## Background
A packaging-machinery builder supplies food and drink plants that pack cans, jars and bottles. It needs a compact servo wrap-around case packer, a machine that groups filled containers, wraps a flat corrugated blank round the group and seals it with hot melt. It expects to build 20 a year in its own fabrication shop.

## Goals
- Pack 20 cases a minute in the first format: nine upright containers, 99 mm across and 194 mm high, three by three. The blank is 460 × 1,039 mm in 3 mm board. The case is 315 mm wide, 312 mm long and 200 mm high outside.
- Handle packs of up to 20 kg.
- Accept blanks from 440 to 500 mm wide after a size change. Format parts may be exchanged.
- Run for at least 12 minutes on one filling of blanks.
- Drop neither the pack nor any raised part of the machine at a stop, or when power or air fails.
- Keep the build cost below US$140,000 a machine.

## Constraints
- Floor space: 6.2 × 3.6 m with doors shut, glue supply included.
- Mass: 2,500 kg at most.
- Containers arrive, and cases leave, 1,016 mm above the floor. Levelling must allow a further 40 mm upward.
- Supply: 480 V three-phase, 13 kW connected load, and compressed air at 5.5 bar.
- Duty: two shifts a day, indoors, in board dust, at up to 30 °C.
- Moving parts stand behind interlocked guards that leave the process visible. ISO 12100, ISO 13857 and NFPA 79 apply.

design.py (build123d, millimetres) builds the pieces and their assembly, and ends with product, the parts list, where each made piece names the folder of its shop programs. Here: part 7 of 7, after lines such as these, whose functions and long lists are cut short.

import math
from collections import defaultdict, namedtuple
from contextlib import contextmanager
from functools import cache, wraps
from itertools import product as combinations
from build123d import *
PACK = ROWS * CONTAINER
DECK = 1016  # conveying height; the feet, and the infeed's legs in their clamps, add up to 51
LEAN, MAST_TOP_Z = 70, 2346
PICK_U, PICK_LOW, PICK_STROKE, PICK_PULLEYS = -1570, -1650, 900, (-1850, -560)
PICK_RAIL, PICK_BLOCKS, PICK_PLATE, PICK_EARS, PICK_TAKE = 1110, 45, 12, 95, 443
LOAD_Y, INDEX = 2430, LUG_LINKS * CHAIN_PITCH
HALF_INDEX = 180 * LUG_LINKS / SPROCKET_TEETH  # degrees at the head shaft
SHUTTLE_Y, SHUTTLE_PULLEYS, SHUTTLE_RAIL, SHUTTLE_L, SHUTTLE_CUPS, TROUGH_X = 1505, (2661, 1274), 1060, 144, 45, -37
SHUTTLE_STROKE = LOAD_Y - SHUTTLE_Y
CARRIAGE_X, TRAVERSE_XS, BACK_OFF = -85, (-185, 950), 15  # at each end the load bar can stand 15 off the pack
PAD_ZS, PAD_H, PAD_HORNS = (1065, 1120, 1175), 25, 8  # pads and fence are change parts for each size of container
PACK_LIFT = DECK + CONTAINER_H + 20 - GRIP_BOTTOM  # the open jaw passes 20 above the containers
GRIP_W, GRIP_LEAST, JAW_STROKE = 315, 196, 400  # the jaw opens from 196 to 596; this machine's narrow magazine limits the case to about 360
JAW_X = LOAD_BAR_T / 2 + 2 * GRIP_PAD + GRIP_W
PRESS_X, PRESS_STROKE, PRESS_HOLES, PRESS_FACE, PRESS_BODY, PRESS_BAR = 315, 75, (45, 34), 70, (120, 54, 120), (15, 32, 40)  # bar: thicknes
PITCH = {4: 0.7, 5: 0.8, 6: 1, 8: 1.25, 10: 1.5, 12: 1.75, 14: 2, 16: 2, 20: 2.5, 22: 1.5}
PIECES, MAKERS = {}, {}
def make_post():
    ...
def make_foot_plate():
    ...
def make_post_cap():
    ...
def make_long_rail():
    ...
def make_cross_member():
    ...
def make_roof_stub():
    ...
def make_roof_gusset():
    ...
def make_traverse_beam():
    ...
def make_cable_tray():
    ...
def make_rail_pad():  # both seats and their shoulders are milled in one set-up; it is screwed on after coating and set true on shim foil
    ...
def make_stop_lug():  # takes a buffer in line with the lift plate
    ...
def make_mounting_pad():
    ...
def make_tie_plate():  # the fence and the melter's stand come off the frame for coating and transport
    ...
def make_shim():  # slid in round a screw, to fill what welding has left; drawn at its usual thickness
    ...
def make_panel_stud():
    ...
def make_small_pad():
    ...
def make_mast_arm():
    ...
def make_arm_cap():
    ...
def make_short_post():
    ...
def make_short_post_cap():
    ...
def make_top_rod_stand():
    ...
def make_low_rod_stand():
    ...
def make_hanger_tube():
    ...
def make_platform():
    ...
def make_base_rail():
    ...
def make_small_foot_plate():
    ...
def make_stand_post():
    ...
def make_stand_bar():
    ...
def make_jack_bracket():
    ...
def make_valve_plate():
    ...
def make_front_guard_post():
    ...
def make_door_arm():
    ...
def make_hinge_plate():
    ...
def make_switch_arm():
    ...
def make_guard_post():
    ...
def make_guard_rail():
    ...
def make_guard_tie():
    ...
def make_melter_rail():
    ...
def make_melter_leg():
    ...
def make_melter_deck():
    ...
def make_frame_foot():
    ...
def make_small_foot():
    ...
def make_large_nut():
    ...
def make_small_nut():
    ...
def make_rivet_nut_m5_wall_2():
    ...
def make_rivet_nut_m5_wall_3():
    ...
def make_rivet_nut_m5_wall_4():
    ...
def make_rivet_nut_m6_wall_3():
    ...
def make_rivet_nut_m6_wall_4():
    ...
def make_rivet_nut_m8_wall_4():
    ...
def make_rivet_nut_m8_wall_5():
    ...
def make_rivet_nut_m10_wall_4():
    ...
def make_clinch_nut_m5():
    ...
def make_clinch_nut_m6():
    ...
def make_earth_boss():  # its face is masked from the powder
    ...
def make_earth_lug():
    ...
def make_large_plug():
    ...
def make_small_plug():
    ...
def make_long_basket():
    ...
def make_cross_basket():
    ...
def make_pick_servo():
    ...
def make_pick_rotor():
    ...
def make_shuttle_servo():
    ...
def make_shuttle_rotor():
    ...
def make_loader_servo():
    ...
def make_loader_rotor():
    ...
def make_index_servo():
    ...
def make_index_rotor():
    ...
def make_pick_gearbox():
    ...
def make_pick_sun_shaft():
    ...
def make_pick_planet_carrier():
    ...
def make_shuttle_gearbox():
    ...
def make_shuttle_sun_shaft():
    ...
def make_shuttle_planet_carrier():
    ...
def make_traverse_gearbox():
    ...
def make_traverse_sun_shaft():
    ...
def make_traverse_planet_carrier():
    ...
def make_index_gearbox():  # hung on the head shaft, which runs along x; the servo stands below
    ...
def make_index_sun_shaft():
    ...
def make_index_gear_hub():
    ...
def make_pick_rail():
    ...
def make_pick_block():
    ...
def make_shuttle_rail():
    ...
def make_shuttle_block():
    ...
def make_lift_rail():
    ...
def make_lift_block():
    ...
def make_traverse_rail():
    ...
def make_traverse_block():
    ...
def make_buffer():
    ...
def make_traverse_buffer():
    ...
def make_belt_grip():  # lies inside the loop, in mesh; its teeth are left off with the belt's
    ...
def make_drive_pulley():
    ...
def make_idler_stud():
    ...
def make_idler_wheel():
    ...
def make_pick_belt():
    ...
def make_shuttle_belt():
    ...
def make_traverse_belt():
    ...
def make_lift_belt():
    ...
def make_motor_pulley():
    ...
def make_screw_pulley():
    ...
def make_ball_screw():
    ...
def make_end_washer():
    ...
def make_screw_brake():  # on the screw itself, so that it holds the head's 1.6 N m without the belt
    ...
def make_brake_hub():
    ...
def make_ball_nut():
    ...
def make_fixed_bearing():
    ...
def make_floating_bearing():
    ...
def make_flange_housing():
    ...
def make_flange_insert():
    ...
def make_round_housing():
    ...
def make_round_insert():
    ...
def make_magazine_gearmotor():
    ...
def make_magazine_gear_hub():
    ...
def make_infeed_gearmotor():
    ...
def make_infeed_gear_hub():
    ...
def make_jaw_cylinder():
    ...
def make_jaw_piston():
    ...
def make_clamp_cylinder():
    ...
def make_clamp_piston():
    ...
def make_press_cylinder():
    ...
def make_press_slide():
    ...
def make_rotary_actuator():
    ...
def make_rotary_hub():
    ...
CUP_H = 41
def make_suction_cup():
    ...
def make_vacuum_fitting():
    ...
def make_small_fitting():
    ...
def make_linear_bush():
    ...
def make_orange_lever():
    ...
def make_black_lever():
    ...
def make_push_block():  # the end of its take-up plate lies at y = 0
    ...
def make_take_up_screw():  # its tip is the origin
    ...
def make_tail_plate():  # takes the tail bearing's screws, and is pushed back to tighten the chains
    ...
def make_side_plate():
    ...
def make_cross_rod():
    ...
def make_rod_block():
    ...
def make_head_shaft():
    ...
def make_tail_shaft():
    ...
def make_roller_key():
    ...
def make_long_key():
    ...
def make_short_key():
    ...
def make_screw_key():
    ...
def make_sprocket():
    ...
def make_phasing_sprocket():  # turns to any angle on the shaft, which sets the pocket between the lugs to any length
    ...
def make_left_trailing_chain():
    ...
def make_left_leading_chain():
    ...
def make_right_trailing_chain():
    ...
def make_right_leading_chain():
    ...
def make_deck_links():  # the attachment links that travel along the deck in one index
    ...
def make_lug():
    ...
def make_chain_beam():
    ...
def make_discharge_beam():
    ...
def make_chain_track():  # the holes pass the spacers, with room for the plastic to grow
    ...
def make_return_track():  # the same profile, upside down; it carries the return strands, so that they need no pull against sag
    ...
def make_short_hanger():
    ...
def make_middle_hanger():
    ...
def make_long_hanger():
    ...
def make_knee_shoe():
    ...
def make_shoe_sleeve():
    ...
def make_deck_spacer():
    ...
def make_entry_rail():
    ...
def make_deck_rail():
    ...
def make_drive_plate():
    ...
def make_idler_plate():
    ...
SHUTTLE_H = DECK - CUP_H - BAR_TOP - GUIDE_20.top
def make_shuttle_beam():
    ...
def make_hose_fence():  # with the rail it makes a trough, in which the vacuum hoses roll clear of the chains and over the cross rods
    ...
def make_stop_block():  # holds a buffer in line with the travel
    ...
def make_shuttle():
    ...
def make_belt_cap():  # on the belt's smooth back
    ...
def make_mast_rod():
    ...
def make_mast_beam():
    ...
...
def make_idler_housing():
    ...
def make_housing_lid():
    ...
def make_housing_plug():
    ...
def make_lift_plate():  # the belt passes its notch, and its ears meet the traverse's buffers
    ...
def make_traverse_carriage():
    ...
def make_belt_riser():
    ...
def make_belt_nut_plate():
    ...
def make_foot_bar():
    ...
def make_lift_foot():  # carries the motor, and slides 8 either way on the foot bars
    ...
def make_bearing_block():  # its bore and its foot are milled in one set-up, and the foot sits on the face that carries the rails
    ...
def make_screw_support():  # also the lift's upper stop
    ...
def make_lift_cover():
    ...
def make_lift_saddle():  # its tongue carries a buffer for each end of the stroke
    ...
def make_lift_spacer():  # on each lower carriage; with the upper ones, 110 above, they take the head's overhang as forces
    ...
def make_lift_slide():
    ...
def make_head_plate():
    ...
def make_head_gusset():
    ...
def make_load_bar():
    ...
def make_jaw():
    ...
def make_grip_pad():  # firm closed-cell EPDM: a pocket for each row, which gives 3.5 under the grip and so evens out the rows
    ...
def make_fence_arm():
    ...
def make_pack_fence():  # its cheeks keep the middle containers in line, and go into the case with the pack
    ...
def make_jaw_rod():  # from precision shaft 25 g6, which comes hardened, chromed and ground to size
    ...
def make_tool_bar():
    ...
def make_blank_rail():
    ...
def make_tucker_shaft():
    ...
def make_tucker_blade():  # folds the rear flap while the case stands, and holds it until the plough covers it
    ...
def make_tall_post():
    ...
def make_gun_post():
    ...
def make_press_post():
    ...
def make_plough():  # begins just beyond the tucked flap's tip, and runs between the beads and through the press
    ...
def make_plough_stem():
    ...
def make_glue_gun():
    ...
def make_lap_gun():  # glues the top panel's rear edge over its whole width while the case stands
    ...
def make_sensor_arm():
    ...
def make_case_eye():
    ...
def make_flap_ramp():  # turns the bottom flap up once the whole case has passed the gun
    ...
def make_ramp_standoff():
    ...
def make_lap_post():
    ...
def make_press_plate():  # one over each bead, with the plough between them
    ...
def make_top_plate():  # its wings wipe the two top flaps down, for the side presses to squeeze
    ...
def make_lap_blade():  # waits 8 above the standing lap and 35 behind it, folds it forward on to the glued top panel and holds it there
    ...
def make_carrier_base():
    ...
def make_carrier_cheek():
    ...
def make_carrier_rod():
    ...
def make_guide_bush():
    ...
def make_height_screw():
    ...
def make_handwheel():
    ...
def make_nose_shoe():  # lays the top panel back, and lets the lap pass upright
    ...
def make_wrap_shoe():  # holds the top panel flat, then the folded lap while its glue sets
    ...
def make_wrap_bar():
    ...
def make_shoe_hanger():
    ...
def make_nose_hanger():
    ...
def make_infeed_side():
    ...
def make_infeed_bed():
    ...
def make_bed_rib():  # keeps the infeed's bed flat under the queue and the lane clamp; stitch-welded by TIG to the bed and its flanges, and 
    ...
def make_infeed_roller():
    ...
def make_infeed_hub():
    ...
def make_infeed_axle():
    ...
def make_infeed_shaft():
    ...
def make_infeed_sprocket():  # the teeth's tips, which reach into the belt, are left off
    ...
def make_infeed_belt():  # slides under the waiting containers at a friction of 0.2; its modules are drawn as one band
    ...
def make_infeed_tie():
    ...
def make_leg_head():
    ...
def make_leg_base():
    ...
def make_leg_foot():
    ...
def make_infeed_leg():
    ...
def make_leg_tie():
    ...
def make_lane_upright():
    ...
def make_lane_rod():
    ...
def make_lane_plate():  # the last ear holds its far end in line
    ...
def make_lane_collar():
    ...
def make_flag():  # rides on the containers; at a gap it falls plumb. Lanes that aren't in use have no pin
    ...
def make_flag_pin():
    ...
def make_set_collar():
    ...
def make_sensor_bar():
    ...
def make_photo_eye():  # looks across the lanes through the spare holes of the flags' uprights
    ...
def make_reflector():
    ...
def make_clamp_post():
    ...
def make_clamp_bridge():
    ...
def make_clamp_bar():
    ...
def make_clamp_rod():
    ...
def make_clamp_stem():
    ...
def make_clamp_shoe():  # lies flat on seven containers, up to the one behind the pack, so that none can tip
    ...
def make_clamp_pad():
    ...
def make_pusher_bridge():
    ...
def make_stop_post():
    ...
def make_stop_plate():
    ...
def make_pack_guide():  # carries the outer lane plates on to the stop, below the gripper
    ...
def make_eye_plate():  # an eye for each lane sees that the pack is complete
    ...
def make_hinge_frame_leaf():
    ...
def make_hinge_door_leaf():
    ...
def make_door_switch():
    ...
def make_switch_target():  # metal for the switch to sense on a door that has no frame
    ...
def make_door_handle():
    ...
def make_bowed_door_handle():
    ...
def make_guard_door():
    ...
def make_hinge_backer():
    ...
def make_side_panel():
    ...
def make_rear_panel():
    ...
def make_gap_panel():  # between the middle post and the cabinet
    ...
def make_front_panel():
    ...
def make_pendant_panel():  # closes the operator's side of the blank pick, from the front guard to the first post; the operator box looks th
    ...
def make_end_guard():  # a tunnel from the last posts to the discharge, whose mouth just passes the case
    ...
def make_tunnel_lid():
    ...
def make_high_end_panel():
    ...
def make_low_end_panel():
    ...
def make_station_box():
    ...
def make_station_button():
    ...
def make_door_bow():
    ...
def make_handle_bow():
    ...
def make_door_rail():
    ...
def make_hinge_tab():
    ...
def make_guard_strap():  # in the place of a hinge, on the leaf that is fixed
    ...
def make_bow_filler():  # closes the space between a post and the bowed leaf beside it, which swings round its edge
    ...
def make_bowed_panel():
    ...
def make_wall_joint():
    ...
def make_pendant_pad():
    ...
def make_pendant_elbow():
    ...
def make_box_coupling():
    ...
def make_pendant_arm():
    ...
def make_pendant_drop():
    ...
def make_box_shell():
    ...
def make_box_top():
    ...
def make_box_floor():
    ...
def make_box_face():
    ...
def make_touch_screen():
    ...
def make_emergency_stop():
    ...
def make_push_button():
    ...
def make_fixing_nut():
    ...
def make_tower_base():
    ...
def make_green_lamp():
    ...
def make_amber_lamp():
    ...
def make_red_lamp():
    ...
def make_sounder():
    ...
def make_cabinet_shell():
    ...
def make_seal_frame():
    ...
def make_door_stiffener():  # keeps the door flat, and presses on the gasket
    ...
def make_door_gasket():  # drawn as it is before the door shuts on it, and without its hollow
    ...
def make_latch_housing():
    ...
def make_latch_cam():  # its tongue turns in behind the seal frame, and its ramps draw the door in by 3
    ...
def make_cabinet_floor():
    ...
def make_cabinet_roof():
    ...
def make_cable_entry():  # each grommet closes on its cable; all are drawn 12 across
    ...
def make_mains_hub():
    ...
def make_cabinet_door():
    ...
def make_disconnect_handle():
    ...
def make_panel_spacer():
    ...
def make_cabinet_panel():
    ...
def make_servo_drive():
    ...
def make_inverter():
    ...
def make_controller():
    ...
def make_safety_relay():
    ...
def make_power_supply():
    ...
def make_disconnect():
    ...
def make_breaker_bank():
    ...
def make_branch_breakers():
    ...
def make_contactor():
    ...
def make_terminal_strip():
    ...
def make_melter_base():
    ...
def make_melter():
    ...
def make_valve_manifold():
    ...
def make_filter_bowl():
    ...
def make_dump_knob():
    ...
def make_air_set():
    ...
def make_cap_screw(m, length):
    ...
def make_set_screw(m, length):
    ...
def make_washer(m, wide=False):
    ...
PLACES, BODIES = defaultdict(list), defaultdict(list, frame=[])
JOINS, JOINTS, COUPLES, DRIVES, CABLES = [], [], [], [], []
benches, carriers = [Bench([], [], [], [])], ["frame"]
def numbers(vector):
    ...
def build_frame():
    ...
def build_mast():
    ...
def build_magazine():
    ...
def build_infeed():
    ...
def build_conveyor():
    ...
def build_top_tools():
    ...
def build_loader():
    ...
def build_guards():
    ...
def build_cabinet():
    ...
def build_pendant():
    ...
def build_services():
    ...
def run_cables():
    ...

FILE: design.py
def threads_of(name):
    return [{"male": b.kind == "stud", "d": b.size, "pitch": PITCH[b.size], "from": numbers(b.at), "to": numbers(b.at + b.way * b.depth)}
            for b in MAKERS[name]().notes["holes"] if b.kind in ("tapped", "set", "stud")]


def parts_list():
    return {name: {**entry, **({"threads": threads_of(name)} if name in MAKERS and ("grams" in entry or "foot plate" in name.lower()) and threads_of(name) else {})} for name, entry in PIECES.items()}


SET_DOWN, PICK_UP = TRAVERSE_XS[0] + BACK_OFF - CARRIAGE_X, TRAVERSE_XS[1] - CARRIAGE_X
GRIPPED, LAID, CLAMPED = PACK - 7 - GRIP_W, 58, 52  # the jaw on the pack, the pick with its cups at the deck, the lane clamp on the containers

if __name__ == "__main__":
    for build in (build_frame, build_top_tools, build_mast, build_magazine, build_conveyor, build_loader, build_infeed, build_services, build_pendant, build_cabinet, build_guards):
        build()
    run_cables()

    assembly = Compound(children=[
        *[place * make_post() for place in PLACES["Post"]],  # Post
        *[place * make_foot_plate() for place in PLACES["Foot plate"]],  # Foot plate
        *[place * make_post_cap() for place in PLACES["Post cap"]],  # Post cap
        *[place * make_long_rail() for place in PLACES["Long rail"]],  # Long rail
        *[place * make_cross_member() for place in PLACES["Cross member"]],  # Cross member
        *[place * make_roof_stub() for place in PLACES["Roof stub"]],  # Roof stub
        *[place * make_roof_gusset() for place in PLACES["Roof gusset"]],  # Roof gusset
        *[place * make_traverse_beam() for place in PLACES["Traverse beam"]],  # Traverse beam
        *[place * make_cable_tray() for place in PLACES["Cable tray"]],  # Cable tray
        *[place * make_rail_pad() for place in PLACES["Rail pad"]],  # Rail pad
        *[place * make_stop_lug() for place in PLACES["Stop lug"]],  # Stop lug
        *[place * make_mounting_pad() for place in PLACES["Mounting pad"]],  # Mounting pad
        *[place * make_tie_plate() for place in PLACES["Tie plate"]],  # Tie plate
        *[place * make_shim() for place in PLACES["Shim"]],  # Shim
        *[place * make_panel_stud() for place in PLACES["Panel stud"]],  # Panel stud
        *[place * make_small_pad() for place in PLACES["Small pad"]],  # Small pad
        *[place * make_mast_arm() for place in PLACES["Mast arm"]],  # Mast arm
        *[place * make_arm_cap() for place in PLACES["Arm cap"]],  # Arm cap
        *[place * make_short_post() for place in PLACES["Short post"]],  # Short post
        *[place * make_short_post_cap() for place in PLACES["Short post cap"]],  # Short post cap
        *[place * make_top_rod_stand() for place in PLACES["Top rod stand"]],  # Top rod stand
        *[place * make_low_rod_stand() for place in PLACES["Low rod stand"]],  # Low rod stand
        *[place * make_hanger_tube() for place in PLACES["Hanger tube"]],  # Hanger tube
        *[place * make_platform() for place in PLACES["Platform"]],  # Platform
        *[place * make_base_rail() for place in PLACES["Base rail"]],  # Base rail
        *[place * make_small_foot_plate() for place in PLACES["Small foot plate"]],  # Small foot plate
        *[place * make_stand_post() for place in PLACES["Stand post"]],  # Stand post
        *[place * make_stand_bar() for place in PLACES["Stand bar"]],  # Stand bar
        *[place * make_jack_bracket() for place in PLACES["Jack bracket"]],  # Jack bracket
        *[place * make_valve_plate() for place in PLACES["Valve plate"]],  # Valve plate
        *[place * make_front_guard_post() for place in PLACES["Front guard post"]],  # Front guard post
        *[place * make_door_arm() for place in PLACES["Door arm"]],  # Door arm
        *[place * make_hinge_plate() for place in PLACES["Hinge plate"]],  # Hinge plate
        *[place * make_switch_arm() for place in PLACES["Switch arm"]],  # Switch arm
        *[place * make_guard_post() for place in PLACES["Guard post"]],  # Guard post
        *[place * make_guard_rail() for place in PLACES["Guard rail"]],  # Guard rail
        *[place * make_guard_tie() for place in PLACES["Guard tie"]],  # Guard tie
        *[place * make_melter_rail() for place in PLACES["Melter rail"]],  # Melter rail
        *[place * make_melter_leg() for place in PLACES["Melter leg"]],  # Melter leg
        *[place * make_melter_deck() for place in PLACES["Melter deck"]],  # Melter deck
        *[place * make_frame_foot() for place in PLACES["Frame foot"]],  # Frame foot
        *[place * make_small_foot() for place in PLACES["Small foot"]],  # Small foot
        *[place * make_large_nut() for place in PLACES["Large nut"]],  # Large nut
        *[place * make_small_nut() for place in PLACES["Small nut"]],  # Small nut
        *[place * make_rivet_nut_m5_wall_2() for place in PLACES["Rivet nut M5 wall 2"]],  # Rivet nut M5 wall 2
        *[place * make_rivet_nut_m5_wall_3() for place in PLACES["Rivet nut M5 wall 3"]],  # Rivet nut M5 wall 3
        *[place * make_rivet_nut_m5_wall_4() for place in PLACES["Rivet nut M5 wall 4"]],  # Rivet nut M5 wall 4
        *[place * make_rivet_nut_m6_wall_3() for place in PLACES["Rivet nut M6 wall 3"]],  # Rivet nut M6 wall 3
        *[place * make_rivet_nut_m6_wall_4() for place in PLACES["Rivet nut M6 wall 4"]],  # Rivet nut M6 wall 4
        *[place * make_rivet_nut_m8_wall_4() for place in PLACES["Rivet nut M8 wall 4"]],  # Rivet nut M8 wall 4
        *[place * make_rivet_nut_m8_wall_5() for place in PLACES["Rivet nut M8 wall 5"]],  # Rivet nut M8 wall 5
        *[place * make_rivet_nut_m10_wall_4() for place in PLACES["Rivet nut M10 wall 4"]],  # Rivet nut M10 wall 4
        *[place * make_clinch_nut_m5() for place in PLACES["Clinch nut M5"]],  # Clinch nut M5
        *[place * make_clinch_nut_m6() for place in PLACES["Clinch nut M6"]],  # Clinch nut M6
        *[place * make_earth_boss() for place in PLACES["Earth boss"]],  # Earth boss
        *[place * make_earth_lug() for place in PLACES["Earth lug"]],  # Earth lug
        *[place * make_large_plug() for place in PLACES["Large plug"]],  # Large plug
        *[place * make_small_plug() for place in PLACES["Small plug"]],  # Small plug
        *[place * make_long_basket() for place in PLACES["Long basket"]],  # Long basket
        *[place * make_cross_basket() for place in PLACES["Cross basket"]],  # Cross basket
        *[place * make_pick_servo() for place in PLACES["Pick servo"]],  # Pick servo
        *[place * make_pick_rotor() for place in PLACES["Pick rotor"]],  # Pick rotor
        *[place * make_shuttle_servo() for place in PLACES["Shuttle servo"]],  # Shuttle servo
        *[place * make_shuttle_rotor() for place in PLACES["Shuttle rotor"]],  # Shuttle rotor
        *[place * make_loader_servo() for place in PLACES["Loader servo"]],  # Loader servo
        *[place * make_loader_rotor() for place in PLACES["Loader rotor"]],  # Loader rotor
        *[place * make_index_servo() for place in PLACES["Index servo"]],  # Index servo
        *[place * make_index_rotor() for place in PLACES["Index rotor"]],  # Index rotor
        *[place * make_pick_gearbox() for place in PLACES["Pick gearbox"]],  # Pick gearbox
        *[place * make_pick_sun_shaft() for place in PLACES["Pick sun shaft"]],  # Pick sun shaft
        *[place * make_pick_planet_carrier() for place in PLACES["Pick planet carrier"]],  # Pick planet carrier
        *[place * make_shuttle_gearbox() for place in PLACES["Shuttle gearbox"]],  # Shuttle gearbox
        *[place * make_shuttle_sun_shaft() for place in PLACES["Shuttle sun shaft"]],  # Shuttle sun shaft
        *[place * make_shuttle_planet_carrier() for place in PLACES["Shuttle planet carrier"]],  # Shuttle planet carrier
        *[place * make_traverse_gearbox() for place in PLACES["Traverse gearbox"]],  # Traverse gearbox
        *[place * make_traverse_sun_shaft() for place in PLACES["Traverse sun shaft"]],  # Traverse sun shaft
        *[place * make_traverse_planet_carrier() for place in PLACES["Traverse planet carrier"]],  # Traverse planet carrier
        *[place * make_index_gearbox() for place in PLACES["Index gearbox"]],  # Index gearbox
        *[place * make_index_sun_shaft() for place in PLACES["Index sun shaft"]],  # Index sun shaft
        *[place * make_index_gear_hub() for place in PLACES["Index gear hub"]],  # Index gear hub
        *[place * make_pick_rail() for place in PLACES["Pick rail"]],  # Pick rail
        *[place * make_pick_block() for place in PLACES["Pick block"]],  # Pick block
        *[place * make_shuttle_rail() for place in PLACES["Shuttle rail"]],  # Shuttle rail
        *[place * make_shuttle_block() for place in PLACES["Shuttle block"]],  # Shuttle block
        *[place * make_lift_rail() for place in PLACES["Lift rail"]],  # Lift rail
        *[place * make_lift_block() for place in PLACES["Lift block"]],  # Lift block
        *[place * make_traverse_rail() for place in PLACES["Traverse rail"]],  # Traverse rail
        *[place * make_traverse_block() for place in PLACES["Traverse block"]],  # Traverse block
        *[place * make_buffer() for place in PLACES["Buffer"]],  # Buffer
        *[place * make_traverse_buffer() for place in PLACES["Traverse buffer"]],  # Traverse buffer
        *[place * make_belt_grip() for place in PLACES["Belt grip"]],  # Belt grip
        *[place * make_drive_pulley() for place in PLACES["Drive pulley"]],  # Drive pulley
        *[place * make_idler_stud() for place in PLACES["Idler stud"]],  # Idler stud
        *[place * make_idler_wheel() for place in PLACES["Idler wheel"]],  # Idler wheel
        *[place * make_pick_belt() for place in PLACES["Pick belt"]],  # Pick belt
        *[place * make_shuttle_belt() for place in PLACES["Shuttle belt"]],  # Shuttle belt
        *[place * make_traverse_belt() for place in PLACES["Traverse belt"]],  # Traverse belt
        *[place * make_lift_belt() for place in PLACES["Lift belt"]],  # Lift belt
        *[place * make_motor_pulley() for place in PLACES["Motor pulley"]],  # Motor pulley
        *[place * make_screw_pulley() for place in PLACES["Screw pulley"]],  # Screw pulley
        *[place * make_ball_screw() for place in PLACES["Ball screw"]],  # Ball screw
        *[place * make_end_washer() for place in PLACES["End washer"]],  # End washer
        *[place * make_screw_brake() for place in PLACES["Screw brake"]],  # Screw brake
        *[place * make_brake_hub() for place in PLACES["Brake hub"]],  # Brake hub
        *[place * make_ball_nut() for place in PLACES["Ball nut"]],  # Ball nut
        *[place * make_fixed_bearing() for place in PLACES["Fixed bearing"]],  # Fixed bearing
        *[place * make_floating_bearing() for place in PLACES["Floating bearing"]],  # Floating bearing
        *[place * make_flange_housing() for place in PLACES["Flange housing"]],  # Flange housing
        *[place * make_flange_insert() for place in PLACES["Flange insert"]],  # Flange insert
        *[place * make_round_housing() for place in PLACES["Round housing"]],  # Round housing
        *[place * make_round_insert() for place in PLACES["Round insert"]],  # Round insert
        *[place * make_magazine_gearmotor() for place in PLACES["Magazine gearmotor"]],  # Magazine gearmotor
        *[place * make_magazine_gear_hub() for place in PLACES["Magazine gear hub"]],  # Magazine gear hub
        *[place * make_infeed_gearmotor() for place in PLACES["Infeed gearmotor"]],  # Infeed gearmotor
        *[place * make_infeed_gear_hub() for place in PLACES["Infeed gear hub"]],  # Infeed gear hub
        *[place * make_jaw_cylinder() for place in PLACES["Jaw cylinder"]],  # Jaw cylinder
        *[place * make_jaw_piston() for place in PLACES["Jaw piston"]],  # Jaw piston
        *[place * make_clamp_cylinder() for place in PLACES["Clamp cylinder"]],  # Clamp cylinder
        *[place * make_clamp_piston() for place in PLACES["Clamp piston"]],  # Clamp piston
        *[place * make_press_cylinder() for place in PLACES["Press cylinder"]],  # Press cylinder
        *[place * make_press_slide() for place in PLACES["Press slide"]],  # Press slide
        *[place * make_rotary_actuator() for place in PLACES["Rotary actuator"]],  # Rotary actuator
        *[place * make_rotary_hub() for place in PLACES["Rotary hub"]],  # Rotary hub
        *[place * make_suction_cup() for place in PLACES["Suction cup"]],  # Suction cup
        *[place * make_vacuum_fitting() for place in PLACES["Vacuum fitting"]],  # Vacuum fitting
        *[place * make_small_fitting() for place in PLACES["Small fitting"]],  # Small fitting
        *[place * make_linear_bush() for place in PLACES["Linear bush"]],  # Linear bush
        *[place * make_orange_lever() for place in PLACES["Orange lever"]],  # Orange lever
        *[place * make_black_lever() for place in PLACES["Black lever"]],  # Black lever
        *[place * make_push_block() for place in PLACES["Push block"]],  # Push block
        *[place * make_take_up_screw() for place in PLACES["Take-up screw"]],  # Take-up screw
        *[place * make_tail_plate() for place in PLACES["Tail plate"]],  # Tail plate
        *[place * make_side_plate() for place in PLACES["Side plate"]],  # Side plate
        *[place * make_cross_rod() for place in PLACES["Cross rod"]],  # Cross rod
        *[place * make_rod_block() for place in PLACES["Rod block"]],  # Rod block
        *[place * make_head_shaft() for place in PLACES["Head shaft"]],  # Head shaft
        *[place * make_tail_shaft() for place in PLACES["Tail shaft"]],  # Tail shaft
        *[place * make_roller_key() for place in PLACES["Roller key"]],  # Roller key
        *[place * make_long_key() for place in PLACES["Long key"]],  # Long key
        *[place * make_short_key() for place in PLACES["Short key"]],  # Short key
        *[place * make_screw_key() for place in PLACES["Screw key"]],  # Screw key
        *[place * make_sprocket() for place in PLACES["Sprocket"]],  # Sprocket
        *[place * make_phasing_sprocket() for place in PLACES["Phasing sprocket"]],  # Phasing sprocket
        *[place * make_left_trailing_chain() for place in PLACES["Left trailing chain"]],  # Left trailing chain
        *[place * make_left_leading_chain() for place in PLACES["Left leading chain"]],  # Left leading chain
        *[place * make_right_trailing_chain() for place in PLACES["Right trailing chain"]],  # Right trailing chain
        *[place * make_right_leading_chain() for place in PLACES["Right leading chain"]],  # Right leading chain
        *[place * make_deck_links() for place in PLACES["Deck links"]],  # Deck links
        *[place * make_lug() for place in PLACES["Lug"]],  # Lug
        *[place * make_chain_beam() for place in PLACES["Chain beam"]],  # Chain beam
        *[place * make_discharge_beam() for place in PLACES["Discharge beam"]],  # Discharge beam
        *[place * make_chain_track() for place in PLACES["Chain track"]],  # Chain track
        *[place * make_return_track() for place in PLACES["Return track"]],  # Return track
        *[place * make_short_hanger() for place in PLACES["Short hanger"]],  # Short hanger
        *[place * make_middle_hanger() for place in PLACES["Middle hanger"]],  # Middle hanger
        *[place * make_long_hanger() for place in PLACES["Long hanger"]],  # Long hanger
        *[place * make_knee_shoe() for place in PLACES["Knee shoe"]],  # Knee shoe
        *[place * make_shoe_sleeve() for place in PLACES["Shoe sleeve"]],  # Shoe sleeve
        *[place * make_deck_spacer() for place in PLACES["Deck spacer"]],  # Deck spacer
        *[place * make_entry_rail() for place in PLACES["Entry rail"]],  # Entry rail
        *[place * make_deck_rail() for place in PLACES["Deck rail"]],  # Deck rail
        *[place * make_drive_plate() for place in PLACES["Drive plate"]],  # Drive plate
        *[place * make_idler_plate() for place in PLACES["Idler plate"]],  # Idler plate
        *[place * make_shuttle_beam() for place in PLACES["Shuttle beam"]],  # Shuttle beam
        *[place * make_hose_fence() for place in PLACES["Hose fence"]],  # Hose fence
        *[place * make_stop_block() for place in PLACES["Stop block"]],  # Stop block
        *[place * make_shuttle() for place in PLACES["Shuttle"]],  # Shuttle
        *[place * make_belt_cap() for place in PLACES["Belt cap"]],  # Belt cap
        *[place * make_mast_rod() for place in PLACES["Mast rod"]],  # Mast rod
        *[place * make_mast_beam() for place in PLACES["Mast beam"]],  # Mast beam
        *[place * make_rail_bar() for place in PLACES["Rail bar"]],  # Rail bar
        *[place * make_side_guide() for place in PLACES["Side guide"]],  # Side guide
        *[place * make_guide_end() for place in PLACES["Guide end"]],  # Guide end
        *[place * make_guide_brace() for place in PLACES["Guide brace"]],  # Guide brace
        *[place * make_separator_finger() for place in PLACES["Separator finger"]],  # Separator finger
        *[place * make_pick_carriage() for place in PLACES["Pick carriage"]],  # Pick carriage
        *[place * make_swing_bearing() for place in PLACES["Swing bearing"]],  # Swing bearing
        *[place * make_swing_bush() for place in PLACES["Swing bush"]],  # Swing bush
        *[place * make_swing_shaft() for place in PLACES["Swing shaft"]],  # Swing shaft
        *[place * make_cup_arm() for place in PLACES["Cup arm"]],  # Cup arm
        *[place * make_stand_leg() for place in PLACES["Stand leg"]],  # Stand leg
        *[place * make_screw_jack() for place in PLACES["Screw jack"]],  # Screw jack
        *[place * make_jack_nut() for place in PLACES["Jack nut"]],  # Jack nut
        *[place * make_jack_shaft() for place in PLACES["Jack shaft"]],  # Jack shaft
        *[place * make_take_up_plate() for place in PLACES["Take-up plate"]],  # Take-up plate
        *[place * make_magazine_cheek() for place in PLACES["Magazine cheek"]],  # Magazine cheek
        *[place * make_blank_ledge() for place in PLACES["Blank ledge"]],  # Blank ledge
        *[place * make_magazine_bed() for place in PLACES["Magazine bed"]],  # Magazine bed
        *[place * make_magazine_roller() for place in PLACES["Magazine roller"]],  # Magazine roller
        *[place * make_magazine_hub() for place in PLACES["Magazine hub"]],  # Magazine hub
        *[place * make_magazine_axle() for place in PLACES["Magazine axle"]],  # Magazine axle
        *[place * make_magazine_shaft() for place in PLACES["Magazine shaft"]],  # Magazine shaft
        *[place * make_magazine_belt() for place in PLACES["Magazine belt"]],  # Magazine belt
        *[place * make_traverse_profile() for place in PLACES["Traverse profile"]],  # Traverse profile
        *[place * make_drive_housing() for place in PLACES["Drive housing"]],  # Drive housing
        *[place * make_idler_housing() for place in PLACES["Idler housing"]],  # Idler housing
        *[place * make_housing_lid() for place in PLACES["Housing lid"]],  # Housing lid
        *[place * make_housing_plug() for place in PLACES["Housing plug"]],  # Housing plug
        *[place * make_lift_plate() for place in PLACES["Lift plate"]],  # Lift plate
        *[place * make_traverse_carriage() for place in PLACES["Traverse carriage"]],  # Traverse carriage
        *[place * make_belt_riser() for place in PLACES["Belt riser"]],  # Belt riser
        *[place * make_belt_nut_plate() for place in PLACES["Belt nut plate"]],  # Belt nut plate
        *[place * make_foot_bar() for place in PLACES["Foot bar"]],  # Foot bar
        *[place * make_lift_foot() for place in PLACES["Lift foot"]],  # Lift foot
        *[place * make_bearing_block() for place in PLACES["Bearing block"]],  # Bearing block
        *[place * make_screw_support() for place in PLACES["Screw support"]],  # Screw support
        *[place * make_lift_cover() for place in PLACES["Lift cover"]],  # Lift cover
        *[place * make_lift_saddle() for place in PLACES["Lift saddle"]],  # Lift saddle
        *[place * make_lift_spacer() for place in PLACES["Lift spacer"]],  # Lift spacer
        *[place * make_lift_slide() for place in PLACES["Lift slide"]],  # Lift slide
        *[place * make_head_plate() for place in PLACES["Head plate"]],  # Head plate
        *[place * make_head_gusset() for place in PLACES["Head gusset"]],  # Head gusset
        *[place * make_load_bar() for place in PLACES["Load bar"]],  # Load bar
        *[place * make_jaw() for place in PLACES["Jaw"]],  # Jaw
        *[place * make_grip_pad() for place in PLACES["Grip pad"]],  # Grip pad
        *[place * make_fence_arm() for place in PLACES["Fence arm"]],  # Fence arm
        *[place * make_pack_fence() for place in PLACES["Pack fence"]],  # Pack fence
        *[place * make_jaw_rod() for place in PLACES["Jaw rod"]],  # Jaw rod
        *[place * make_tool_bar() for place in PLACES["Tool bar"]],  # Tool bar
        *[place * make_blank_rail() for place in PLACES["Blank rail"]],  # Blank rail
        *[place * make_tucker_shaft() for place in PLACES["Tucker shaft"]],  # Tucker shaft
        *[place * make_tucker_blade() for place in PLACES["Tucker blade"]],  # Tucker blade
        *[place * make_tall_post() for place in PLACES["Tall post"]],  # Tall post
        *[place * make_gun_post() for place in PLACES["Gun post"]],  # Gun post
        *[place * make_press_post() for place in PLACES["Press post"]],  # Press post
        *[place * make_plough() for place in PLACES["Plough"]],  # Plough
        *[place * make_plough_stem() for place in PLACES["Plough stem"]],  # Plough stem
        *[place * make_glue_gun() for place in PLACES["Glue gun"]],  # Glue gun
        *[place * make_lap_gun() for place in PLACES["Lap gun"]],  # Lap gun
        *[place * make_sensor_arm() for place in PLACES["Sensor arm"]],  # Sensor arm
        *[place * make_case_eye() for place in PLACES["Case eye"]],  # Case eye
        *[place * make_flap_ramp() for place in PLACES["Flap ramp"]],  # Flap ramp
        *[place * make_ramp_standoff() for place in PLACES["Ramp standoff"]],  # Ramp standoff
        *[place * make_lap_post() for place in PLACES["Lap post"]],  # Lap post
        *[place * make_press_plate() for place in PLACES["Press plate"]],  # Press plate
        *[place * make_top_plate() for place in PLACES["Top plate"]],  # Top plate
        *[place * make_lap_blade() for place in PLACES["Lap blade"]],  # Lap blade
        *[place * make_carrier_base() for place in PLACES["Carrier base"]],  # Carrier base
        *[place * make_carrier_cheek() for place in PLACES["Carrier cheek"]],  # Carrier cheek
        *[place * make_carrier_rod() for place in PLACES["Carrier rod"]],  # Carrier rod
        *[place * make_guide_bush() for place in PLACES["Guide bush"]],  # Guide bush
        *[place * make_height_screw() for place in PLACES["Height screw"]],  # Height screw
        *[place * make_handwheel() for place in PLACES["Handwheel"]],  # Handwheel
        *[place * make_nose_shoe() for place in PLACES["Nose shoe"]],  # Nose shoe
        *[place * make_wrap_shoe() for place in PLACES["Wrap shoe"]],  # Wrap shoe
        *[place * make_wrap_bar() for place in PLACES["Wrap bar"]],  # Wrap bar
        *[place * make_shoe_hanger() for place in PLACES["Shoe hanger"]],  # Shoe hanger
        *[place * make_nose_hanger() for place in PLACES["Nose hanger"]],  # Nose hanger
        *[place * make_infeed_side() for place in PLACES["Infeed side"]],  # Infeed side
        *[place * make_infeed_bed() for place in PLACES["Infeed bed"]],  # Infeed bed
        *[place * make_bed_rib() for place in PLACES["Bed rib"]],  # Bed rib
        *[place * make_infeed_roller() for place in PLACES["Infeed roller"]],  # Infeed roller
        *[place * make_infeed_hub() for place in PLACES["Infeed hub"]],  # Infeed hub
        *[place * make_infeed_axle() for place in PLACES["Infeed axle"]],  # Infeed axle
        *[place * make_infeed_shaft() for place in PLACES["Infeed shaft"]],  # Infeed shaft
        *[place * make_infeed_sprocket() for place in PLACES["Infeed sprocket"]],  # Infeed sprocket
        *[place * make_infeed_belt() for place in PLACES["Infeed belt"]],  # Infeed belt
        *[place * make_infeed_tie() for place in PLACES["Infeed tie"]],  # Infeed tie
        *[place * make_leg_head() for place in PLACES["Leg head"]],  # Leg head
        *[place * make_leg_base() for place in PLACES["Leg base"]],  # Leg base
        *[place * make_leg_foot() for place in PLACES["Leg foot"]],  # Leg foot
        *[place * make_infeed_leg() for place in PLACES["Infeed leg"]],  # Infeed leg
        *[place * make_leg_tie() for place in PLACES["Leg tie"]],  # Leg tie
        *[place * make_lane_upright() for place in PLACES["Lane upright"]],  # Lane upright
        *[place * make_lane_rod() for place in PLACES["Lane rod"]],  # Lane rod
        *[place * make_lane_plate() for place in PLACES["Lane plate"]],  # Lane plate
        *[place * make_lane_collar() for place in PLACES["Lane collar"]],  # Lane collar
        *[place * make_flag() for place in PLACES["Flag"]],  # Flag
        *[place * make_flag_pin() for place in PLACES["Flag pin"]],  # Flag pin
        *[place * make_set_collar() for place in PLACES["Set collar"]],  # Set collar
        *[place * make_sensor_bar() for place in PLACES["Sensor bar"]],  # Sensor bar
        *[place * make_photo_eye() for place in PLACES["Photo eye"]],  # Photo eye
        *[place * make_reflector() for place in PLACES["Reflector"]],  # Reflector
        *[place * make_clamp_post() for place in PLACES["Clamp post"]],  # Clamp post
        *[place * make_clamp_bridge() for place in PLACES["Clamp bridge"]],  # Clamp bridge
        *[place * make_clamp_bar() for place in PLACES["Clamp bar"]],  # Clamp bar
        *[place * make_clamp_rod() for place in PLACES["Clamp rod"]],  # Clamp rod
        *[place * make_clamp_stem() for place in PLACES["Clamp stem"]],  # Clamp stem
        *[place * make_clamp_shoe() for place in PLACES["Clamp shoe"]],  # Clamp shoe
        *[place * make_clamp_pad() for place in PLACES["Clamp pad"]],  # Clamp pad
        *[place * make_pusher_bridge() for place in PLACES["Pusher bridge"]],  # Pusher bridge
        *[place * make_stop_post() for place in PLACES["Stop post"]],  # Stop post
        *[place * make_stop_plate() for place in PLACES["Stop plate"]],  # Stop plate
        *[place * make_pack_guide() for place in PLACES["Pack guide"]],  # Pack guide
        *[place * make_eye_plate() for place in PLACES["Eye plate"]],  # Eye plate
        *[place * make_hinge_frame_leaf() for place in PLACES["Hinge frame leaf"]],  # Hinge frame leaf
        *[place * make_hinge_door_leaf() for place in PLACES["Hinge door leaf"]],  # Hinge door leaf
        *[place * make_door_switch() for place in PLACES["Door switch"]],  # Door switch
        *[place * make_switch_target() for place in PLACES["Switch target"]],  # Switch target
        *[place * make_door_handle() for place in PLACES["Door handle"]],  # Door handle
        *[place * make_bowed_door_handle() for place in PLACES["Bowed door handle"]],  # Bowed door handle
        *[place * make_guard_door() for place in PLACES["Guard door"]],  # Guard door
        *[place * make_hinge_backer() for place in PLACES["Hinge backer"]],  # Hinge backer
        *[place * make_side_panel() for place in PLACES["Side panel"]],  # Side panel
        *[place * make_rear_panel() for place in PLACES["Rear panel"]],  # Rear panel
        *[place * make_gap_panel() for place in PLACES["Gap panel"]],  # Gap panel
        *[place * make_front_panel() for place in PLACES["Front panel"]],  # Front panel
        *[place * make_pendant_panel() for place in PLACES["Pendant panel"]],  # Pendant panel
        *[place * make_end_guard() for place in PLACES["End guard"]],  # End guard
        *[place * make_tunnel_lid() for place in PLACES["Tunnel lid"]],  # Tunnel lid
        *[place * make_high_end_panel() for place in PLACES["High end panel"]],  # High end panel
        *[place * make_low_end_panel() for place in PLACES["Low end panel"]],  # Low end panel
        *[place * make_station_box() for place in PLACES["Station box"]],  # Station box
        *[place * make_station_button() for place in PLACES["Station button"]],  # Station button
        *[place * make_door_bow() for place in PLACES["Door bow"]],  # Door bow
        *[place * make_handle_bow() for place in PLACES["Handle bow"]],  # Handle bow
        *[place * make_door_rail() for place in PLACES["Door rail"]],  # Door rail
        *[place * make_hinge_tab() for place in PLACES["Hinge tab"]],  # Hinge tab
        *[place * make_guard_strap() for place in PLACES["Guard strap"]],  # Guard strap
        *[place * make_bow_filler() for place in PLACES["Bow filler"]],  # Bow filler
        *[place * make_bowed_panel() for place in PLACES["Bowed panel"]],  # Bowed panel
        *[place * make_wall_joint() for place in PLACES["Wall joint"]],  # Wall joint
        *[place * make_pendant_pad() for place in PLACES["Pendant pad"]],  # Pendant pad
        *[place * make_pendant_elbow() for place in PLACES["Pendant elbow"]],  # Pendant elbow
        *[place * make_box_coupling() for place in PLACES["Box coupling"]],  # Box coupling
        *[place * make_pendant_arm() for place in PLACES["Pendant arm"]],  # Pendant arm
        *[place * make_pendant_drop() for place in PLACES["Pendant drop"]],  # Pendant drop
        *[place * make_box_shell() for place in PLACES["Box shell"]],  # Box shell
        *[place * make_box_top() for place in PLACES["Box top"]],  # Box top
        *[place * make_box_floor() for place in PLACES["Box floor"]],  # Box floor
        *[place * make_box_face() for place in PLACES["Box face"]],  # Box face
        *[place * make_touch_screen() for place in PLACES["Touch screen"]],  # Touch screen
        *[place * make_emergency_stop() for place in PLACES["Emergency stop"]],  # Emergency stop
        *[place * make_push_button() for place in PLACES["Push button"]],  # Push button
        *[place * make_fixing_nut() for place in PLACES["Fixing nut"]],  # Fixing nut
        *[place * make_tower_base() for place in PLACES["Tower base"]],  # Tower base
        *[place * make_green_lamp() for place in PLACES["Green lamp"]],  # Green lamp
        *[place * make_amber_lamp() for place in PLACES["Amber lamp"]],  # Amber lamp
        *[place * make_red_lamp() for place in PLACES["Red lamp"]],  # Red lamp
        *[place * make_sounder() for place in PLACES["Sounder"]],  # Sounder
        *[place * make_cabinet_shell() for place in PLACES["Cabinet shell"]],  # Cabinet shell
        *[place * make_seal_frame() for place in PLACES["Seal frame"]],  # Seal frame
        *[place * make_door_stiffener() for place in PLACES["Door stiffener"]],  # Door stiffener
        *[place * make_door_gasket() for place in PLACES["Door gasket"]],  # Door gasket
        *[place * make_latch_housing() for place in PLACES["Latch housing"]],  # Latch housing
        *[place * make_latch_cam() for place in PLACES["Latch cam"]],  # Latch cam
        *[place * make_cabinet_floor() for place in PLACES["Cabinet floor"]],  # Cabinet floor
        *[place * make_cabinet_roof() for place in PLACES["Cabinet roof"]],  # Cabinet roof
        *[place * make_cable_entry() for place in PLACES["Cable entry"]],  # Cable entry
        *[place * make_mains_hub() for place in PLACES["Mains hub"]],  # Mains hub
        *[place * make_cabinet_door() for place in PLACES["Cabinet door"]],  # Cabinet door
        *[place * make_disconnect_handle() for place in PLACES["Disconnect handle"]],  # Disconnect handle
        *[place * make_panel_spacer() for place in PLACES["Panel spacer"]],  # Panel spacer
        *[place * make_cabinet_panel() for place in PLACES["Cabinet panel"]],  # Cabinet panel
        *[place * make_servo_drive() for place in PLACES["Servo drive"]],  # Servo drive
        *[place * make_inverter() for place in PLACES["Inverter"]],  # Inverter
        *[place * make_controller() for place in PLACES["Controller"]],  # Controller
        *[place * make_safety_relay() for place in PLACES["Safety relay"]],  # Safety relay
        *[place * make_power_supply() for place in PLACES["Power supply"]],  # Power supply
        *[place * make_disconnect() for place in PLACES["Disconnect"]],  # Disconnect
        *[place * make_breaker_bank() for place in PLACES["Breaker bank"]],  # Breaker bank
        *[place * make_branch_breakers() for place in PLACES["Branch breakers"]],  # Branch breakers
        *[place * make_contactor() for place in PLACES["Contactor"]],  # Contactor
        *[place * make_terminal_strip() for place in PLACES["Terminal strip"]],  # Terminal strip
        *[place * make_melter_base() for place in PLACES["Melter base"]],  # Melter base
        *[place * make_melter() for place in PLACES["Melter"]],  # Melter
        *[place * make_valve_manifold() for place in PLACES["Valve manifold"]],  # Valve manifold

        *[place * make_filter_bowl() for place in PLACES["Filter bowl"]],  # Filter bowl
        *[place * make_dump_knob() for place in PLACES["Dump knob"]],  # Dump knob
        *[place * make_air_set() for place in PLACES["Air set"]],  # Air set
        *[place * make_cap_screw(4, 30) for place in PLACES["Screw M4x30"]],  # Screw M4x30
        *[place * make_cap_screw(5, 10) for place in PLACES["Screw M5x10"]],  # Screw M5x10
        *[place * make_cap_screw(5, 12) for place in PLACES["Screw M5x12"]],  # Screw M5x12
        *[place * make_cap_screw(5, 16) for place in PLACES["Screw M5x16"]],  # Screw M5x16
        *[place * make_cap_screw(5, 20) for place in PLACES["Screw M5x20"]],  # Screw M5x20
        *[place * make_cap_screw(5, 30) for place in PLACES["Screw M5x30"]],  # Screw M5x30
        *[place * make_cap_screw(5, 35) for place in PLACES["Screw M5x35"]],  # Screw M5x35
        *[place * make_cap_screw(5, 50) for place in PLACES["Screw M5x50"]],  # Screw M5x50
        *[place * make_cap_screw(5, 70) for place in PLACES["Screw M5x70"]],  # Screw M5x70
        *[place * make_cap_screw(6, 12) for place in PLACES["Screw M6x12"]],  # Screw M6x12
        *[place * make_cap_screw(6, 16) for place in PLACES["Screw M6x16"]],  # Screw M6x16
        *[place * make_cap_screw(6, 20) for place in PLACES["Screw M6x20"]],  # Screw M6x20
        *[place * make_cap_screw(6, 25) for place in PLACES["Screw M6x25"]],  # Screw M6x25
        *[place * make_cap_screw(6, 30) for place in PLACES["Screw M6x30"]],  # Screw M6x30
        *[place * make_cap_screw(6, 40) for place in PLACES["Screw M6x40"]],  # Screw M6x40
        *[place * make_cap_screw(6, 55) for place in PLACES["Screw M6x55"]],  # Screw M6x55
        *[place * make_cap_screw(6, 90) for place in PLACES["Screw M6x90"]],  # Screw M6x90
        *[place * make_cap_screw(8, 20) for place in PLACES["Screw M8x20"]],  # Screw M8x20
        *[place * make_cap_screw(8, 25) for place in PLACES["Screw M8x25"]],  # Screw M8x25
        *[place * make_cap_screw(8, 30) for place in PLACES["Screw M8x30"]],  # Screw M8x30
        *[place * make_cap_screw(8, 50) for place in PLACES["Screw M8x50"]],  # Screw M8x50
        *[place * make_cap_screw(8, 65) for place in PLACES["Screw M8x65"]],  # Screw M8x65
        *[place * make_cap_screw(10, 16) for place in PLACES["Screw M10x16"]],  # Screw M10x16
        *[place * make_cap_screw(10, 20) for place in PLACES["Screw M10x20"]],  # Screw M10x20
        *[place * make_cap_screw(10, 25) for place in PLACES["Screw M10x25"]],  # Screw M10x25
        *[place * make_cap_screw(10, 30) for place in PLACES["Screw M10x30"]],  # Screw M10x30
        *[place * make_cap_screw(10, 45) for place in PLACES["Screw M10x45"]],  # Screw M10x45
        *[place * make_cap_screw(12, 90) for place in PLACES["Screw M12x90"]],  # Screw M12x90
        *[place * make_cap_screw(14, 35) for place in PLACES["Screw M14x35"]],  # Screw M14x35
        *[place * make_cap_screw(14, 45) for place in PLACES["Screw M14x45"]],  # Screw M14x45
        *[place * make_set_screw(5, 6) for place in PLACES["Set screw M5x6"]],  # Set screw M5x6
        *[place * make_set_screw(6, 6) for place in PLACES["Set screw M6x6"]],  # Set screw M6x6
        *[place * make_set_screw(6, 30) for place in PLACES["Set screw M6x30"]],  # Set screw M6x30
        *[place * make_set_screw(8, 8) for place in PLACES["Set screw M8x8"]],  # Set screw M8x8
        *[place * make_washer(6) for place in PLACES["Washer M6"]],  # Washer M6
        *[place * make_washer(8) for place in PLACES["Washer M8"]],  # Washer M8
        *[place * make_washer(14) for place in PLACES["Washer M14"]],  # Washer M14
        *[place * make_washer(5, True) for place in PLACES["Wide washer M5"]],  # Wide washer M5
        *[place * make_washer(6, True) for place in PLACES["Wide washer M6"]],  # Wide washer M6
        *[place * make_washer(10, True) for place in PLACES["Wide washer M10"]],  # Wide washer M10
    ])

    product = {
        "name": "Servo wrap-around case packer",
        "yearly": 20,
        "pieces": parts_list(),
        "bodies": dict(BODIES),
        "joins": JOINS,
        "joints": JOINTS,
        "couples": COUPLES,
        "drives": DRIVES,
        "tools": [{"on": "Load bar-1", "at": [CARRIAGE_X + JAW_X / 2, LOAD_Y, PAD_ZS[1] + PAD_H / 2], "payload_kg": 20}],
        "order": benches[0].steps,
        # Supply rails, all in the cabinet, behind the fused disconnect (480 V, three phases, 30 A) and the breakers:
        #   480 V drive rail, 25 A, through two safety contactors in series, then a branch breaker for each drive
        #     servo drives 1 to 5 (8 A, 24 A peak; breakers 10 A): pick, shuttle, traverse, lift, index; orange cable for power and brake, green for the encoder
        #     inverters 1 and 2 (1.2 A; breakers 4 A): infeed and magazine gear motors; grey cables
        #   480 V heater rail, 10 A: the melter, whose transformer heats the hoses, and through them the guns, at 240 V; black cable
        #   24 V, 20 A, from the power supply: controller, brakes (through the drives' brake outputs; the lift's also opens the screw brake, on a grey
        #     cable); touch screen, tower, the valve manifold on a green one; the start
        #     and reset buttons go to the screen's inputs
        #   the manifold's inputs, on thin grey leads: two end switches on each of the ten air axes, the stack eye, the blank eye, the case eye and three
        #     pack eyes; its two vacuum switches tell that the cups hold a blank
        #   earth: from the mains to the bar on the terminal strip, and on to a boss on the shell, on the door and on the frame; each motor's is in its cable
        # The three stop buttons (pendant, infeed, discharge) and the door switches reach the safety relay on two channels. The drives brake to a stand;
        # 0.4 s later it opens both contactors and the drives' safe torque off, so that the brakes close, and it dumps the air; the jaw's check valves keep the pack,
        # and those of the lane clamp, top press, lap folder and cup arms keep them up.
        # The infeed belt stops when the pack eyes see a full pack, before the lane clamp comes down.
        # The cabinet is sealed; its 5.5 square metres of sheet shed the drives' 600 W, braking included, at 20 degrees over the room.
        # Air at 5.5 bar goes from the air set to the manifold, and in blue tubes to each cylinder.
        "cables": CABLES,
        # The shuttle is geared to the index: it catches up with the rising lugs in the first half, then runs with them while they raise the walls.
        # The lugs run, and the cups swing a blank down, only while the loader is off the main line.
        "show": [
            {"move": {"lower latch": 90, "upper latch": 90, "lift": PACK_LIFT, "pick": PICK_TAKE, "pusher": PRESS_STROKE, "infeed": 120, "flag 2": 25, "flag 3": 25, "flag 4": 25}, "seconds": 0.5},
            {"move": {"traverse": PICK_UP - BACK_OFF, "jaw": 30, "lane clamp": CLAMPED, "index": -HALF_INDEX}, "seconds": 0.6},  # the queue is held; the lugs go to the start of an index
            {"move": {"pusher": 0, "infeed": 210, "cup swing": LEAN}, "seconds": 0.4},  # the pack runs on to the stop, the cups take a blank
            {"move": {"lift": 0, "cup swing": 0}, "seconds": 0.5},
            {"move": {"jaw": GRIPPED, "traverse": PICK_UP, "pick": LAID}, "seconds": 0.3},  # the pack is gripped, the blank lies on the deck
            {"move": {"lift": PACK_LIFT, "pick": PICK_LOW - PICK_U}, "seconds": 0.4},
            {"move": {"traverse": SET_DOWN, "pusher": PRESS_STROKE, "lane clamp": 0}, "seconds": 0.7},
            {"move": {"lift": 0, "infeed": 330}, "seconds": 0.5},  # the pack goes in between the lugs, on the blank that the last index brought
            {"move": {"jaw": GRIPPED + 2 * BACK_OFF, "traverse": SET_DOWN - BACK_OFF, "infeed": 380}, "seconds": 0.2},
            {"move": {"lift": PACK_LIFT, "infeed": 480}, "seconds": 0.4},
            {"move": {"traverse": PICK_UP - BACK_OFF}, "seconds": 0.7},  # the loader leaves the main line
            {"move": {"index": 0, "shuttle": SHUTTLE_STROKE - INDEX / 2}, "seconds": 0.4, "steady": True},  # the case goes on, and the next blank follows it
            {"move": {"index": HALF_INDEX, "shuttle": SHUTTLE_STROKE, "magazine feed": 6}, "seconds": 0.4, "steady": True},
            {"move": {"left tucker": 90, "right tucker": 90, "lap folder": PRESS_STROKE, "top press": PRESS_STROKE}, "seconds": 0.3},  # the cases stand at the two stations
            {"move": {"left press": PRESS_STROKE, "right press": PRESS_STROKE}, "seconds": 0.3},
            {"move": {"left press": 0, "right press": 0, "top press": 0, "lap folder": 0, "shuttle": 0}, "seconds": 0.7},
        ],
        "spec": {"size": [5461, None, None], "volts": 480, "watts": 13000, "grams": 2200000,
                 "flows": [{"of": "air", "bar": 0.7, "in": [0, SHUTTLE_Y + SHUTTLE_L / 2 + 10, DECK - CUP_H - SHUTTLE_H / 2 + 2], "out": [0, SHUTTLE_Y + SHUTTLE_CUPS, DECK - 20], "bore": 3}]},  # a vacuum
    }
